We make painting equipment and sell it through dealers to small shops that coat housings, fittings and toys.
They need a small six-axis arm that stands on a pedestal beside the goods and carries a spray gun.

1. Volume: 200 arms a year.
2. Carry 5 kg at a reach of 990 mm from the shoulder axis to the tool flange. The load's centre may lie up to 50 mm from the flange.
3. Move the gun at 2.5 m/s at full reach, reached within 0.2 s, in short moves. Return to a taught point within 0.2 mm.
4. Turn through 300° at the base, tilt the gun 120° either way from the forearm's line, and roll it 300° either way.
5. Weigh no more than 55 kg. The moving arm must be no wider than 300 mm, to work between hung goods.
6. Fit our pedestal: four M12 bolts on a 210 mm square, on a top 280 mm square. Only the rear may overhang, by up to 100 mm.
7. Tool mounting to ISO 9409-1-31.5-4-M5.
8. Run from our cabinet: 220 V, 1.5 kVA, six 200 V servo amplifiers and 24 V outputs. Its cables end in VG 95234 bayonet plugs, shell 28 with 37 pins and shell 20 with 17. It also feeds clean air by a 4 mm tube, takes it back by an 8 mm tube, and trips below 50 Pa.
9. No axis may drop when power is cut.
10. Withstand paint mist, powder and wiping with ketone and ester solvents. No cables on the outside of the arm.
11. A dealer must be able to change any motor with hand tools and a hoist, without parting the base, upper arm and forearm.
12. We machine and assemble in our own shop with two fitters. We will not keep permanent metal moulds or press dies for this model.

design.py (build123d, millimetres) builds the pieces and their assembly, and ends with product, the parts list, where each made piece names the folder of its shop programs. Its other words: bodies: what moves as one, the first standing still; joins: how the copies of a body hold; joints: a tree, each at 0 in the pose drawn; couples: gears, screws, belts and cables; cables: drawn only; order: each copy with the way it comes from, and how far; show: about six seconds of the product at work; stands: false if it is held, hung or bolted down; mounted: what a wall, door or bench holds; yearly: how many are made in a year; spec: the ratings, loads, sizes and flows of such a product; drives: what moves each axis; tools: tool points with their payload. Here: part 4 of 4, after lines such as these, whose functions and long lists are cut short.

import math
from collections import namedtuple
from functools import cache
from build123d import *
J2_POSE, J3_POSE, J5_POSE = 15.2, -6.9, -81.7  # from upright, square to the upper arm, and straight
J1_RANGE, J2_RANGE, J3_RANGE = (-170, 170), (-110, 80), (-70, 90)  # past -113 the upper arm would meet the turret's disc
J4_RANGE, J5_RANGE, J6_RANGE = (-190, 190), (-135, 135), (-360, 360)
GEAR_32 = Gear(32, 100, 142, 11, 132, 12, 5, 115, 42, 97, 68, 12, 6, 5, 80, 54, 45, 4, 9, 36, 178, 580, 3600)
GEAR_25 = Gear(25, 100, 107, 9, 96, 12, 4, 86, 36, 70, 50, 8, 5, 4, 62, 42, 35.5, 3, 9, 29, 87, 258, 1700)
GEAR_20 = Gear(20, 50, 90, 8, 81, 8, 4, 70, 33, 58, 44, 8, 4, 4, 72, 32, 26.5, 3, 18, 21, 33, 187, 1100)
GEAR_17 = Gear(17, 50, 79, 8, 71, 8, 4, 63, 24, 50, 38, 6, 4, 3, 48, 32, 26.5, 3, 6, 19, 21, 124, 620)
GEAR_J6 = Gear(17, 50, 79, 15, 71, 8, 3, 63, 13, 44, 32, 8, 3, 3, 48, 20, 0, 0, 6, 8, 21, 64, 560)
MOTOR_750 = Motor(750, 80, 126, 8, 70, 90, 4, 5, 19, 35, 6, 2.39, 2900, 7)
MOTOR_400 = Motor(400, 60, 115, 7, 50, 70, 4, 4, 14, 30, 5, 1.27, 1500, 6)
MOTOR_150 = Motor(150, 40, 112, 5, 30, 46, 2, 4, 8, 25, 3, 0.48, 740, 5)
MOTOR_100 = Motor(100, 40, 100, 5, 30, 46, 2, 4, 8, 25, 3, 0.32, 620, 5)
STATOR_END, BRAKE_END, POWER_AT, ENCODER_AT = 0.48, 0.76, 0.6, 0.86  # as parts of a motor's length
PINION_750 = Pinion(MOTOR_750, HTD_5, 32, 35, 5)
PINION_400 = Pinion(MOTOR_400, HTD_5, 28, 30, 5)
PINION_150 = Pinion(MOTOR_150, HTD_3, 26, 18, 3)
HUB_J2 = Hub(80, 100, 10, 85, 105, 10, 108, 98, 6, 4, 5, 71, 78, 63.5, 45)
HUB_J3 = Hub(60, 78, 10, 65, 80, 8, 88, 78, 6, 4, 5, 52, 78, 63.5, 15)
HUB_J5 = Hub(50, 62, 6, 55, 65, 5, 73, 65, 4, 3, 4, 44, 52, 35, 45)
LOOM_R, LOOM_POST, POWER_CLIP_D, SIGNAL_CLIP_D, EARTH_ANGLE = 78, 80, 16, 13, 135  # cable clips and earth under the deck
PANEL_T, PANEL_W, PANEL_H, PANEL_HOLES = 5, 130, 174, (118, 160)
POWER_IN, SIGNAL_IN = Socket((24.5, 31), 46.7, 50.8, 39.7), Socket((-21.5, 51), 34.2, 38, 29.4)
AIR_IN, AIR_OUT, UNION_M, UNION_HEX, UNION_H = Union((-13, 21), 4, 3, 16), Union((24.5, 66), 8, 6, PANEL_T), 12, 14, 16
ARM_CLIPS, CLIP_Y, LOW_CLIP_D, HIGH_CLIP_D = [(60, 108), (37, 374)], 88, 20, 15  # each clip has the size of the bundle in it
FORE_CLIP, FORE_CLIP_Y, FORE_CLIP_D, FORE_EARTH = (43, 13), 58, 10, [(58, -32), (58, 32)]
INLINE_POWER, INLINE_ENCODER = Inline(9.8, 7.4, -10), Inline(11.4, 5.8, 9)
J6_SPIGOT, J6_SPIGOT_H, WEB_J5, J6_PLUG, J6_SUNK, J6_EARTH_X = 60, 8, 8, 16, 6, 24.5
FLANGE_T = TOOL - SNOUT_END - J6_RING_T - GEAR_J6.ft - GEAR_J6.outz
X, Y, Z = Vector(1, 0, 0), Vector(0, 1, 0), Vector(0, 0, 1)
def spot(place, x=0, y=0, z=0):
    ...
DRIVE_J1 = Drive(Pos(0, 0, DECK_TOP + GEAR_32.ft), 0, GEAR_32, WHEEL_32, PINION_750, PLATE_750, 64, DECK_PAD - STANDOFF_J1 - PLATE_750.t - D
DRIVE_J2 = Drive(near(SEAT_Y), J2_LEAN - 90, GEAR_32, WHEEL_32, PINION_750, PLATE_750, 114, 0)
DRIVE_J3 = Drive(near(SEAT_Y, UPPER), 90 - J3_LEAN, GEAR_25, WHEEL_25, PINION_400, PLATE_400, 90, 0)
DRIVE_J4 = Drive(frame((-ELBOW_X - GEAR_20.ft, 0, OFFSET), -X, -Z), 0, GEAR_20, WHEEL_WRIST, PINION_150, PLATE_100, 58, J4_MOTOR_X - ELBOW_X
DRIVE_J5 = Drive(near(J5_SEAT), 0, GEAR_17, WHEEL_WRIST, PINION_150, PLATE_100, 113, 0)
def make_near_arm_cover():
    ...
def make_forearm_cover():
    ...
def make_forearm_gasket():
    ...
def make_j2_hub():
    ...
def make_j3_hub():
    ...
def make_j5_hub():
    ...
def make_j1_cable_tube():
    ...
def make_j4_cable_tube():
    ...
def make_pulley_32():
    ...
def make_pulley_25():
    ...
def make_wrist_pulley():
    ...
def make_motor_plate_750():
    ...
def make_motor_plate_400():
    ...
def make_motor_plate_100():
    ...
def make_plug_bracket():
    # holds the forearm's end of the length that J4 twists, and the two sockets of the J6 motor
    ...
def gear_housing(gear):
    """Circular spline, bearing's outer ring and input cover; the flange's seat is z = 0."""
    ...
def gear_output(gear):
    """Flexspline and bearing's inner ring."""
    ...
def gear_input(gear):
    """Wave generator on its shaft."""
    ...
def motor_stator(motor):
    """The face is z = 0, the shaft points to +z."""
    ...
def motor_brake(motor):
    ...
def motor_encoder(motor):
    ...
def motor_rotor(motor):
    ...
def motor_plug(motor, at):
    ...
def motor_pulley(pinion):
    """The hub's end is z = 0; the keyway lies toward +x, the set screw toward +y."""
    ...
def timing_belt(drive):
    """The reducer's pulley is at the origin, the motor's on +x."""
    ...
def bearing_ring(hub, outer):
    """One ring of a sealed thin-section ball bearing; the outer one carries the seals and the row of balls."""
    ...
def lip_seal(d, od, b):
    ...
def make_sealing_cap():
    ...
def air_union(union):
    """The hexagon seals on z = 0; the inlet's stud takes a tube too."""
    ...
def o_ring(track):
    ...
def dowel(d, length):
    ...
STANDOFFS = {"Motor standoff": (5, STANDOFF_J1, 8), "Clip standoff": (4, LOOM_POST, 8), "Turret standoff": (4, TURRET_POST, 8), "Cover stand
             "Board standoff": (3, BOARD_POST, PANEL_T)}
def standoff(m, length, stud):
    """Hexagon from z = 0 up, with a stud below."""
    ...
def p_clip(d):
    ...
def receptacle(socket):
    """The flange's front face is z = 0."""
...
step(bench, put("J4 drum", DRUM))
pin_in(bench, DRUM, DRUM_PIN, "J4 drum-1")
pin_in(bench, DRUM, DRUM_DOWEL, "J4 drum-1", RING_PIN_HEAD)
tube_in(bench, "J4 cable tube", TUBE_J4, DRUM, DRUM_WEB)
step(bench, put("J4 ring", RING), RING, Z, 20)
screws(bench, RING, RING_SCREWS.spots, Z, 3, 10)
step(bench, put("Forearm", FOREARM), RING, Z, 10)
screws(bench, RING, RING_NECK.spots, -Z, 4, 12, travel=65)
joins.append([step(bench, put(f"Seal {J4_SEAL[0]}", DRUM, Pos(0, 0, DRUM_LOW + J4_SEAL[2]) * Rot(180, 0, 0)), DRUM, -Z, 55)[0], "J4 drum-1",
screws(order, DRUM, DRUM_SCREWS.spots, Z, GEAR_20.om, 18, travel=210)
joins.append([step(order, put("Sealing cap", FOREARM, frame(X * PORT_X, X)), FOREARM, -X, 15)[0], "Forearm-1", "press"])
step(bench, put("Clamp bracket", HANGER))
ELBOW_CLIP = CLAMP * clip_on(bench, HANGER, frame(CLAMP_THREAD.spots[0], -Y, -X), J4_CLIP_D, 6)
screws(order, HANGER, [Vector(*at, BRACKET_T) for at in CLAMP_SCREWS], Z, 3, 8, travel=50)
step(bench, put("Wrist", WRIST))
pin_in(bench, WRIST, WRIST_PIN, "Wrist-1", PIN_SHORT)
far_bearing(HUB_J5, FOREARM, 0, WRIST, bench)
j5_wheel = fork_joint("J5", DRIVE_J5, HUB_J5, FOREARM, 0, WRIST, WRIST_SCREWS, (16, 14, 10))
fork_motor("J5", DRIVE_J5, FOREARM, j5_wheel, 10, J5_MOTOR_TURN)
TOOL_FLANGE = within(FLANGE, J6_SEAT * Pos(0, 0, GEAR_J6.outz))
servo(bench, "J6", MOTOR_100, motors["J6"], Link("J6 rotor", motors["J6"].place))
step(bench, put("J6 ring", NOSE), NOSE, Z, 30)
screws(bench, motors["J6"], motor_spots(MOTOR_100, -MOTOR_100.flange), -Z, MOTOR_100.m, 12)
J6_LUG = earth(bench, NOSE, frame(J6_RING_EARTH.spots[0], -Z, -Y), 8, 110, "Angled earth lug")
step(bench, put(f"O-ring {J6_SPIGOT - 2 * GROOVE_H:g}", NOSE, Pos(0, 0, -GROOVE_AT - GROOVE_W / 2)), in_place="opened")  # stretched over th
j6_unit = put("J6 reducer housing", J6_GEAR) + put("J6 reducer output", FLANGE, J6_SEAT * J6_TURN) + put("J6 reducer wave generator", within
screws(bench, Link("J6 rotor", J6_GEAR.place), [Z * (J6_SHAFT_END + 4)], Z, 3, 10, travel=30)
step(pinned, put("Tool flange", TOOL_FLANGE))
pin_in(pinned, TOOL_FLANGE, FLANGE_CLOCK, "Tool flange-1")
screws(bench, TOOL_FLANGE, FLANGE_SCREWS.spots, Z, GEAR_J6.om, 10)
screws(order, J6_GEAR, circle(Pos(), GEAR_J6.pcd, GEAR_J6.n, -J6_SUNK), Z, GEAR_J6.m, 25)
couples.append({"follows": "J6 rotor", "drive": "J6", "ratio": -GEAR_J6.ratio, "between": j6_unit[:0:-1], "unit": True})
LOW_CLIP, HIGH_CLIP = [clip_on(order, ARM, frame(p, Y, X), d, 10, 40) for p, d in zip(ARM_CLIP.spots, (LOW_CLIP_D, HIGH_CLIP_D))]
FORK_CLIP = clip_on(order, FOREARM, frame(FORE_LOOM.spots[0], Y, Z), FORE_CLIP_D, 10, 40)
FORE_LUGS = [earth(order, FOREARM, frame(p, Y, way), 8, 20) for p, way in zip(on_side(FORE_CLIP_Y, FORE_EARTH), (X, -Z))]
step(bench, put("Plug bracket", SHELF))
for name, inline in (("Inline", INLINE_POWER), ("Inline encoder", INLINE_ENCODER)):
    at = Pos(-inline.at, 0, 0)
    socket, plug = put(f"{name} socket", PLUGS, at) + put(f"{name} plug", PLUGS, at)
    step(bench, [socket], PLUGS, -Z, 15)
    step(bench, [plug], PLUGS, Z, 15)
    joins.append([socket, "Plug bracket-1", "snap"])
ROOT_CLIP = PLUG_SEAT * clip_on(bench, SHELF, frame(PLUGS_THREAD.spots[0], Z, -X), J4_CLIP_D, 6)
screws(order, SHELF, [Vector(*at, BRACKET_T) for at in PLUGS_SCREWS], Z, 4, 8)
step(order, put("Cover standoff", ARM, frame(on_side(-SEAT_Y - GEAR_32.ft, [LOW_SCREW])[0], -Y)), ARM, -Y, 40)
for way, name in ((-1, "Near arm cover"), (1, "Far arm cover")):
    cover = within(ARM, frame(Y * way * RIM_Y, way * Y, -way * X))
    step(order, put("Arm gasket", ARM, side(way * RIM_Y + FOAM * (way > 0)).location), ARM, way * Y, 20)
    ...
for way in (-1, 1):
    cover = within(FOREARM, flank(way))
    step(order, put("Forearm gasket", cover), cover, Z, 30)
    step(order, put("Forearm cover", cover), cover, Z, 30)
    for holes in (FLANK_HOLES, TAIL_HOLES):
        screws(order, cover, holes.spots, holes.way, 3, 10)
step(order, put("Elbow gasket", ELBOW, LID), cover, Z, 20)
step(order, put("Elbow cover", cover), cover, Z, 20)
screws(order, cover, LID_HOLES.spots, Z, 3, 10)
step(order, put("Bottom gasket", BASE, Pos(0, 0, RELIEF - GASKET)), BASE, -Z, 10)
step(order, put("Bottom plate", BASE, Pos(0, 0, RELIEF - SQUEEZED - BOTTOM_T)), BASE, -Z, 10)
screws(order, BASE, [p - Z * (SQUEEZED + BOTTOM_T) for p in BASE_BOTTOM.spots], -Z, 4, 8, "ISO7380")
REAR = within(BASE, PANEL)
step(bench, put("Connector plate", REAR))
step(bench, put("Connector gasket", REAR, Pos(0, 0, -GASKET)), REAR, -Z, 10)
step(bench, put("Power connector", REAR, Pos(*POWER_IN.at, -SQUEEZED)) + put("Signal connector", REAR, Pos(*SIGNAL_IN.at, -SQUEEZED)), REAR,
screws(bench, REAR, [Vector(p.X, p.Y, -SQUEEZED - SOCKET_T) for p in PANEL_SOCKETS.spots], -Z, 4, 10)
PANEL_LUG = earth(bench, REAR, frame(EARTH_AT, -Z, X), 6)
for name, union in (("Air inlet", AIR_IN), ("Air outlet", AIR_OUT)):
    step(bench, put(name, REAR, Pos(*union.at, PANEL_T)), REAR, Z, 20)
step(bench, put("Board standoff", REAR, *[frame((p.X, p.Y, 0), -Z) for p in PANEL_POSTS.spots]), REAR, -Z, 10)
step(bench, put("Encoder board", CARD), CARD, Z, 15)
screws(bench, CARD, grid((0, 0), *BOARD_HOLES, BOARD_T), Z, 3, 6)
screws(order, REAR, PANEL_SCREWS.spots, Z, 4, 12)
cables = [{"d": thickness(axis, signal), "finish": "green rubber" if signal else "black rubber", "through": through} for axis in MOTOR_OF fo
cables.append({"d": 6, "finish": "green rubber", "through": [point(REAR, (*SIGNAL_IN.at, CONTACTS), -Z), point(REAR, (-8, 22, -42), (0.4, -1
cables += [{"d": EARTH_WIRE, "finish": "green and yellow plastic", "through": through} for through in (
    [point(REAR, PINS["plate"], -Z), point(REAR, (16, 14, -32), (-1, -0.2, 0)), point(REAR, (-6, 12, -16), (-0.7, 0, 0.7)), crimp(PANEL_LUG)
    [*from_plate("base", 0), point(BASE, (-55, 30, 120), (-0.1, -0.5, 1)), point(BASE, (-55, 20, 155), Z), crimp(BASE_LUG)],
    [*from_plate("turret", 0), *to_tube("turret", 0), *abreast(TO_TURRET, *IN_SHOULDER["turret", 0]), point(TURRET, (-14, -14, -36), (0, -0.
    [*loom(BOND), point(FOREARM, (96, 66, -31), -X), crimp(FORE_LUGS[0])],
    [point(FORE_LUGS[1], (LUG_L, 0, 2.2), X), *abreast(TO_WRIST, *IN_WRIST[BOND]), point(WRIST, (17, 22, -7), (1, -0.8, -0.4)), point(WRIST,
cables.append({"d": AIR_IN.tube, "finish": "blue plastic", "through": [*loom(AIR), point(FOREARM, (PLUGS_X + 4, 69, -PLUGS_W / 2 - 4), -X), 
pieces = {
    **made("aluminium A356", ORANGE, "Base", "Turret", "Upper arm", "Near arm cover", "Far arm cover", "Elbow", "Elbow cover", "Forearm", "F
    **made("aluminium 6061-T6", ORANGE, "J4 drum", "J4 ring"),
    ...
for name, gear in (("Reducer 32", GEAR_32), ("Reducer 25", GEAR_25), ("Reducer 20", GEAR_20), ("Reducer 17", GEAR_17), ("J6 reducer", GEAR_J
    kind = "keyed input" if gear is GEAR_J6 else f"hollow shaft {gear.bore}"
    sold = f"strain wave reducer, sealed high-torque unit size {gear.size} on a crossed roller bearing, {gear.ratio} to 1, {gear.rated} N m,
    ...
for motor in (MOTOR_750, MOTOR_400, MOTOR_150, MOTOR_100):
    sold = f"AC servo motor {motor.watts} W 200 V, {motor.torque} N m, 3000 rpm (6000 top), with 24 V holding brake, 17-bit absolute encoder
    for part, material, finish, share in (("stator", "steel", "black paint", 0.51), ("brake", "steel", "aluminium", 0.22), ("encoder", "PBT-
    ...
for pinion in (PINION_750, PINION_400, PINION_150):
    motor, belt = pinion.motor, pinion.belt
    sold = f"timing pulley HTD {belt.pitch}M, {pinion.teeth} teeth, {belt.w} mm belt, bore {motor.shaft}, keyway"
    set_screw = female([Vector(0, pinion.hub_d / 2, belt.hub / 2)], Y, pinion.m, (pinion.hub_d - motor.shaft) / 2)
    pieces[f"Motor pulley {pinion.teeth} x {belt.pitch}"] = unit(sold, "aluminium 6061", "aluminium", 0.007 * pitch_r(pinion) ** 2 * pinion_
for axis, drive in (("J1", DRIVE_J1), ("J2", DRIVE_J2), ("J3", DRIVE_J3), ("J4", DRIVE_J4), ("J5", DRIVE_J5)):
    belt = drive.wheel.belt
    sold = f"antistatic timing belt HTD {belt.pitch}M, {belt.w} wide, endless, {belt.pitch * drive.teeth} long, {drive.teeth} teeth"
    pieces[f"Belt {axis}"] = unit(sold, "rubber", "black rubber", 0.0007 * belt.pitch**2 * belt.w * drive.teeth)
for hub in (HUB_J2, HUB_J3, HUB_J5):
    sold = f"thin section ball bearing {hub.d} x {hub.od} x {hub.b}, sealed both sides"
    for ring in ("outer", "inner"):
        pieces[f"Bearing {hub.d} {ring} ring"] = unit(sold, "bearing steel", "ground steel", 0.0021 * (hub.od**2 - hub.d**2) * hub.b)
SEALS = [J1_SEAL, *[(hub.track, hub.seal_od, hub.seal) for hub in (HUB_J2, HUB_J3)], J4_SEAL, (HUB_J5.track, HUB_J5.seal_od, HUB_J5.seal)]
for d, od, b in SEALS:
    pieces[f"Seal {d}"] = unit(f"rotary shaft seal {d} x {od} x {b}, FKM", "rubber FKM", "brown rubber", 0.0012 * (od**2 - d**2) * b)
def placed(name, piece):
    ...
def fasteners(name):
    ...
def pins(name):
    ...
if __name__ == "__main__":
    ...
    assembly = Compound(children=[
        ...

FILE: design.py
        *placed("Forearm cover", make_forearm_cover()),  # Forearm cover
        *placed("Forearm gasket", make_forearm_gasket()),  # Forearm gasket
        *placed("J1 cable tube", make_j1_cable_tube()),  # J1 cable tube
        *placed("J2 hub", make_j2_hub()),  # J2 hub
        *placed("J3 hub", make_j3_hub()),  # J3 hub
        *placed("J4 cable tube", make_j4_cable_tube()),  # J4 cable tube
        *placed("J5 hub", make_j5_hub()),  # J5 hub
        *placed("Motor plate 100", make_motor_plate_100()),  # Motor plate 100
        *placed("Motor plate 400", make_motor_plate_400()),  # Motor plate 400
        *placed("Motor plate 750", make_motor_plate_750()),  # Motor plate 750
        *placed("Near arm cover", make_near_arm_cover()),  # Near arm cover
        *placed("Plug bracket", make_plug_bracket()),  # Plug bracket
        *placed("Pulley 25", make_pulley_25()),  # Pulley 25
        *placed("Pulley 32", make_pulley_32()),  # Pulley 32
        *placed("Wrist pulley", make_wrist_pulley()),  # Wrist pulley
        *placed("Air inlet", air_union(AIR_IN)),  # Air inlet
        *placed("Air outlet", air_union(AIR_OUT)),  # Air outlet
        *placed("Angled earth lug", make_angled_earth_lug()),  # Angled earth lug
        *placed("Bearing 50 inner ring", bearing_ring(HUB_J5, False)),  # Bearing 50 inner ring
        *placed("Bearing 50 outer ring", bearing_ring(HUB_J5, True)),  # Bearing 50 outer ring
        *placed("Bearing 60 inner ring", bearing_ring(HUB_J3, False)),  # Bearing 60 inner ring
        *placed("Bearing 60 outer ring", bearing_ring(HUB_J3, True)),  # Bearing 60 outer ring
        *placed("Bearing 80 inner ring", bearing_ring(HUB_J2, False)),  # Bearing 80 inner ring
        *placed("Bearing 80 outer ring", bearing_ring(HUB_J2, True)),  # Bearing 80 outer ring
        *placed("Belt J1", timing_belt(DRIVE_J1)),  # Belt J1
        *placed("Belt J2", timing_belt(DRIVE_J2)),  # Belt J2
        *placed("Belt J3", timing_belt(DRIVE_J3)),  # Belt J3
        *placed("Belt J4", timing_belt(DRIVE_J4)),  # Belt J4
        *placed("Belt J5", timing_belt(DRIVE_J5)),  # Belt J5
        *placed("Board standoff", standoff(*STANDOFFS["Board standoff"])),  # Board standoff
        *placed("Cable clip 10", p_clip(FORE_CLIP_D)),  # Cable clip 10
        *placed("Cable clip 13", p_clip(SIGNAL_CLIP_D)),  # Cable clip 13
        *placed("Cable clip 15", p_clip(HIGH_CLIP_D)),  # Cable clip 15
        *placed("Cable clip 16", p_clip(POWER_CLIP_D)),  # Cable clip 16
        *placed("Cable clip 20", p_clip(LOW_CLIP_D)),  # Cable clip 20
        *placed("Clip standoff", standoff(*STANDOFFS["Clip standoff"])),  # Clip standoff
        *placed("Cover standoff", standoff(*STANDOFFS["Cover standoff"])),  # Cover standoff
        *pins("Diamond pin 3x11"),  # Diamond pin 3x11
        *pins("Diamond pin 3x8"),  # Diamond pin 3x8
        *pins("Diamond pin 4x11"),  # Diamond pin 4x11
        *pins("Diamond pin 4x16"),  # Diamond pin 4x16
        *pins("Diamond pin 5x11"),  # Diamond pin 5x11
        *placed("Dowel 6x12", dowel(6, 12)),  # Dowel 6x12
        *placed("Earth lug", make_earth_lug()),  # Earth lug
        *placed("Inline encoder plug", inline_plug(INLINE_ENCODER)),  # Inline encoder plug
        *placed("Inline encoder socket", inline_socket(INLINE_ENCODER)),  # Inline encoder socket
        *placed("Inline plug", inline_plug(INLINE_POWER)),  # Inline plug
        *placed("Inline socket", inline_socket(INLINE_POWER)),  # Inline socket
        *placed("J6 reducer housing", gear_housing(GEAR_J6)),  # J6 reducer housing
        *placed("J6 reducer output", gear_output(GEAR_J6)),  # J6 reducer output
        *placed("J6 reducer wave generator", gear_input(GEAR_J6)),  # J6 reducer wave generator
        *placed("Lock washer", make_lock_washer()),  # Lock washer
        *placed("Motor 100 W brake", motor_brake(MOTOR_100)),  # Motor 100 W brake
        *placed("Motor 100 W encoder", motor_encoder(MOTOR_100)),  # Motor 100 W encoder
        *placed("Motor 100 W encoder plug", motor_plug(MOTOR_100, ENCODER_AT)),  # Motor 100 W encoder plug
        *placed("Motor 100 W power plug", motor_plug(MOTOR_100, POWER_AT)),  # Motor 100 W power plug
        *placed("Motor 100 W rotor", motor_rotor(MOTOR_100)),  # Motor 100 W rotor
        *placed("Motor 100 W stator", motor_stator(MOTOR_100)),  # Motor 100 W stator
        *placed("Motor 150 W brake", motor_brake(MOTOR_150)),  # Motor 150 W brake
        *placed("Motor 150 W encoder", motor_encoder(MOTOR_150)),  # Motor 150 W encoder
        *placed("Motor 150 W encoder plug", motor_plug(MOTOR_150, ENCODER_AT)),  # Motor 150 W encoder plug
        *placed("Motor 150 W power plug", motor_plug(MOTOR_150, POWER_AT)),  # Motor 150 W power plug
        *placed("Motor 150 W rotor", motor_rotor(MOTOR_150)),  # Motor 150 W rotor
        *placed("Motor 150 W stator", motor_stator(MOTOR_150)),  # Motor 150 W stator
        *placed("Motor 400 W brake", motor_brake(MOTOR_400)),  # Motor 400 W brake
        *placed("Motor 400 W encoder", motor_encoder(MOTOR_400)),  # Motor 400 W encoder
        *placed("Motor 400 W encoder plug", motor_plug(MOTOR_400, ENCODER_AT)),  # Motor 400 W encoder plug
        *placed("Motor 400 W power plug", motor_plug(MOTOR_400, POWER_AT)),  # Motor 400 W power plug
        *placed("Motor 400 W rotor", motor_rotor(MOTOR_400)),  # Motor 400 W rotor
        *placed("Motor 400 W stator", motor_stator(MOTOR_400)),  # Motor 400 W stator
        *placed("Motor 750 W brake", motor_brake(MOTOR_750)),  # Motor 750 W brake
        *placed("Motor 750 W encoder", motor_encoder(MOTOR_750)),  # Motor 750 W encoder
        *placed("Motor 750 W encoder plug", motor_plug(MOTOR_750, ENCODER_AT)),  # Motor 750 W encoder plug
        *placed("Motor 750 W power plug", motor_plug(MOTOR_750, POWER_AT)),  # Motor 750 W power plug
        *placed("Motor 750 W rotor", motor_rotor(MOTOR_750)),  # Motor 750 W rotor
        *placed("Motor 750 W stator", motor_stator(MOTOR_750)),  # Motor 750 W stator
        *placed("Motor pulley 26 x 3", motor_pulley(PINION_150)),  # Motor pulley 26 x 3
        *placed("Motor pulley 28 x 5", motor_pulley(PINION_400)),  # Motor pulley 28 x 5
        *placed("Motor pulley 32 x 5", motor_pulley(PINION_750)),  # Motor pulley 32 x 5
        *placed("Motor standoff", standoff(*STANDOFFS["Motor standoff"])),  # Motor standoff
        *placed("O-ring 52", o_ring(HUB_J5.track)),  # O-ring 52
        *placed("O-ring 57", o_ring(J6_SPIGOT)),  # O-ring 57
        *placed("O-ring 62", o_ring(HUB_J3.track)),  # O-ring 62
        *placed("O-ring 82", o_ring(HUB_J2.track)),  # O-ring 82
        *placed("Power connector", receptacle(POWER_IN)),  # Power connector
        *placed("Reducer 17 housing", gear_housing(GEAR_17)),  # Reducer 17 housing
        *placed("Reducer 17 output", gear_output(GEAR_17)),  # Reducer 17 output
        *placed("Reducer 17 wave generator", gear_input(GEAR_17)),  # Reducer 17 wave generator
        *placed("Reducer 20 housing", gear_housing(GEAR_20)),  # Reducer 20 housing
        *placed("Reducer 20 output", gear_output(GEAR_20)),  # Reducer 20 output
        *placed("Reducer 20 wave generator", gear_input(GEAR_20)),  # Reducer 20 wave generator
        *placed("Reducer 25 housing", gear_housing(GEAR_25)),  # Reducer 25 housing
        *placed("Reducer 25 output", gear_output(GEAR_25)),  # Reducer 25 output
        *placed("Reducer 25 wave generator", gear_input(GEAR_25)),  # Reducer 25 wave generator
        *placed("Reducer 32 housing", gear_housing(GEAR_32)),  # Reducer 32 housing
        *placed("Reducer 32 output", gear_output(GEAR_32)),  # Reducer 32 output
        *placed("Reducer 32 wave generator", gear_input(GEAR_32)),  # Reducer 32 wave generator
        *placed("Seal 180", lip_seal(*SEALS[0])),  # Seal 180
        *placed("Seal 55", lip_seal(*SEALS[4])),  # Seal 55
        *placed("Seal 65", lip_seal(*SEALS[2])),  # Seal 65
        *placed("Seal 85", lip_seal(*SEALS[1])),  # Seal 85
        *placed("Seal 90", lip_seal(*SEALS[3])),  # Seal 90
        *placed("Sealing cap", make_sealing_cap()),  # Sealing cap
        *placed("Signal connector", receptacle(SIGNAL_IN)),  # Signal connector
        *placed("Turret standoff", standoff(*STANDOFFS["Turret standoff"])),  # Turret standoff
        *fasteners("Button screw M4x8"),  # Button screw M4x8
        *fasteners("Screw M3x10"),  # Screw M3x10
        *fasteners("Screw M3x16"),  # Screw M3x16
        *fasteners("Screw M3x25"),  # Screw M3x25
        *fasteners("Screw M3x6"),  # Screw M3x6
        *fasteners("Screw M3x8"),  # Screw M3x8
        *fasteners("Screw M4x10"),  # Screw M4x10
        *fasteners("Screw M4x12"),  # Screw M4x12
        *fasteners("Screw M4x14"),  # Screw M4x14
        *fasteners("Screw M4x16"),  # Screw M4x16
        *fasteners("Screw M4x18"),  # Screw M4x18
        *fasteners("Screw M4x25"),  # Screw M4x25
        *fasteners("Screw M4x6"),  # Screw M4x6
        *fasteners("Screw M4x8"),  # Screw M4x8
        *fasteners("Screw M5x16"),  # Screw M5x16
        *fasteners("Screw M5x20"),  # Screw M5x20
        *fasteners("Screw M6x16"),  # Screw M6x16
        *fasteners("Screw M6x20"),  # Screw M6x20
        *fasteners("Set screw M3x4"),  # Set screw M3x4
        *fasteners("Set screw M5x6"),  # Set screw M5x6
        *fasteners("Washer screw M3x10"),  # Washer screw M3x10
        *fasteners("Washer screw M3x12"),  # Washer screw M3x12
        *fasteners("Washer screw M4x12"),  # Washer screw M4x12
        *fasteners("Washer screw M5x16"),  # Washer screw M5x16
    ])


def axis_joint(name, on, moves, at, axis, limits, pose=0):
    return {"name": name, "type": "hinge", "on": on.body, "moves": moves.body, "at": xyz(at.place.position), "axis": heading(at, axis), "range": [round(limit - pose, 1) for limit in limits]}


product = {
    "name": "LP990 six-axis spray painting arm",
    "yearly": 200,
    "pieces": pieces,
    "bodies": bodies,
    "joins": joins,
    "joints": [
        axis_joint("J1", BASE, TURRET, BASE, Z, J1_RANGE),
        axis_joint("J2", TURRET, ARM, ARM, Y, J2_RANGE, J2_POSE),
        axis_joint("J3", ARM, ELBOW, ELBOW, Y, J3_RANGE, J3_POSE),
        axis_joint("J4", ELBOW, FOREARM, FOREARM, -X, J4_RANGE),
        axis_joint("J5", FOREARM, WRIST, WRIST, Y, J5_RANGE, J5_POSE),
        axis_joint("J6", WRIST, FLANGE, WRIST, -Z, J6_RANGE),
        *spinners,
    ],
    "couples": couples,
    # J1 to J3, and J4 and J5 at their peaks, give no more than their reducers bear; J6 gives its motor's torque through its gearing at 70%.
    # J4 and J5: 0.48 N m through 40 : 26, less 0.36 and 0.27 N m for the seals on the hollow shafts, through 50 : 1 at 90%, is 17 and 21 N m.
    # The speeds are the top speeds of short moves.
    "drives": [{"joint": axis, "by": drives[axis], "rated": rated, "peak": peak, "speed": speed, "brake": True}
               for axis, rated, peak, speed in (("J1", 178, 433, 220), ("J2", 178, 433, 190), ("J3", 87, 204, 240), ("J4", 17, 50, 450), ("J5", 17, 43, 450), ("J6", 11, 33, 720))],
    "tools": [{"on": "Tool flange-1", "at": xyz(spot(TOOL_FLANGE.place, z=FLANGE_T)), "payload_kg": 5}],
    # Rails, all from the controller's cabinet (220 V, 1.5 kVA), which holds the breaker and the fuses, and whose two-channel stop circuit cuts the amplifiers and the brake supply:
    #   motor phases, 200 V from one amplifier each, by the power connector (13 A a pin) and a screened black cable to each power plug:
    #     J1, J2 4.1 A (12.3 peak), 0.75 mm2; J3 2.4 A (7.2 peak), 0.5 mm2; J4, J5 1.6 A (4.8 peak), J6 1.1 A (3.3 peak), 0.25 mm2
    #   brakes, 24 V from one brake output each, a pair in the same cable and one return pin for all: J1, J2 0.42 A; J3 0.36 A; J4, J5, J6 0.3 A
    #   encoders, 5 V 0.6 A and an RS-485 pair each, by the signal connector, the encoder board's J1, its 1.1 A fuse, its J2 to J7 and a green cable to each encoder plug
    #   turn counters, 3.6 V 0.3 mA from the board's cell behind 100 ohms and a diode, a pair in the same cable
    #   encoder screens, unbroken from the signal connector's pin 17 by the board's screen net and pin 7 of each plug; the board's standoffs tie them to the plate
    #   protective earth, from the power connector: a 1.5 mm2 green and yellow wire each to the bare connector plate, and to masked, machined faces of base, turret and forearm,
    #     and on from the forearm to the steel J6 ring, which carries the reducer and the tool (2.1 m, 0.03 ohms);
    #     a core in each black cable, which its screen joins, to its motor; the bare motor plates earth upper arm and elbow
    #   the cables of J6 pass a 6-way power plug (5 A, 600 V) and an 8-way encoder plug on the bracket under the far forearm cover
    #   purge air, from the cabinet's purge unit by the air inlet and the blue tube to the wrist, and back by the air outlet to the unit's pressure switch,
    #     which holds all rails off until the arm is flushed and while it has less than 50 Pa
    "cables": cables,
    "order": order,
    "show": [
        {"move": {"J1": -50, "J2": -45, "J3": 25, "J4": 0, "J5": 100, "J6": 0}, "seconds": 1.2},
        {"move": {"J1": 50, "J4": 0, "J6": 90}, "seconds": 1.1},
        {"move": {"J2": -60, "J3": 15, "J5": 122}, "seconds": 0.5},
        {"move": {"J1": -50, "J6": -90}, "seconds": 1.1},
        {"move": {"J1": -20, "J2": -40, "J3": 30, "J4": -95, "J5": 20}, "seconds": 0.8},
        {"move": {"J1": 20, "J4": 100}, "seconds": 0.9},
        {"move": {"J1": 0, "J2": 0, "J3": 0, "J4": 0, "J5": 0, "J6": 0}, "seconds": 1},
    ],
    "stands": False,
    "mounted": ["Base-1"],
    "spec": {"grams": 48000,
             "volts": 220, "watts": 1500, "mates": [["Tool flange-1", "PCD 31.5"], ["Base-1", "holes 210"]],
             "loads": [{"on": "Tool flange-1", "newtons": 49, "way": [0, 0, -1]}],
             "flows": [{"of": "air", "bar": 0.005, "bore": AIR_IN.bore, **{end: xyz(spot(REAR.place, *union.at, PANEL_T + UNION_H - 2)) for end, union in (("in", AIR_IN), ("out", AIR_OUT))}}]},
}
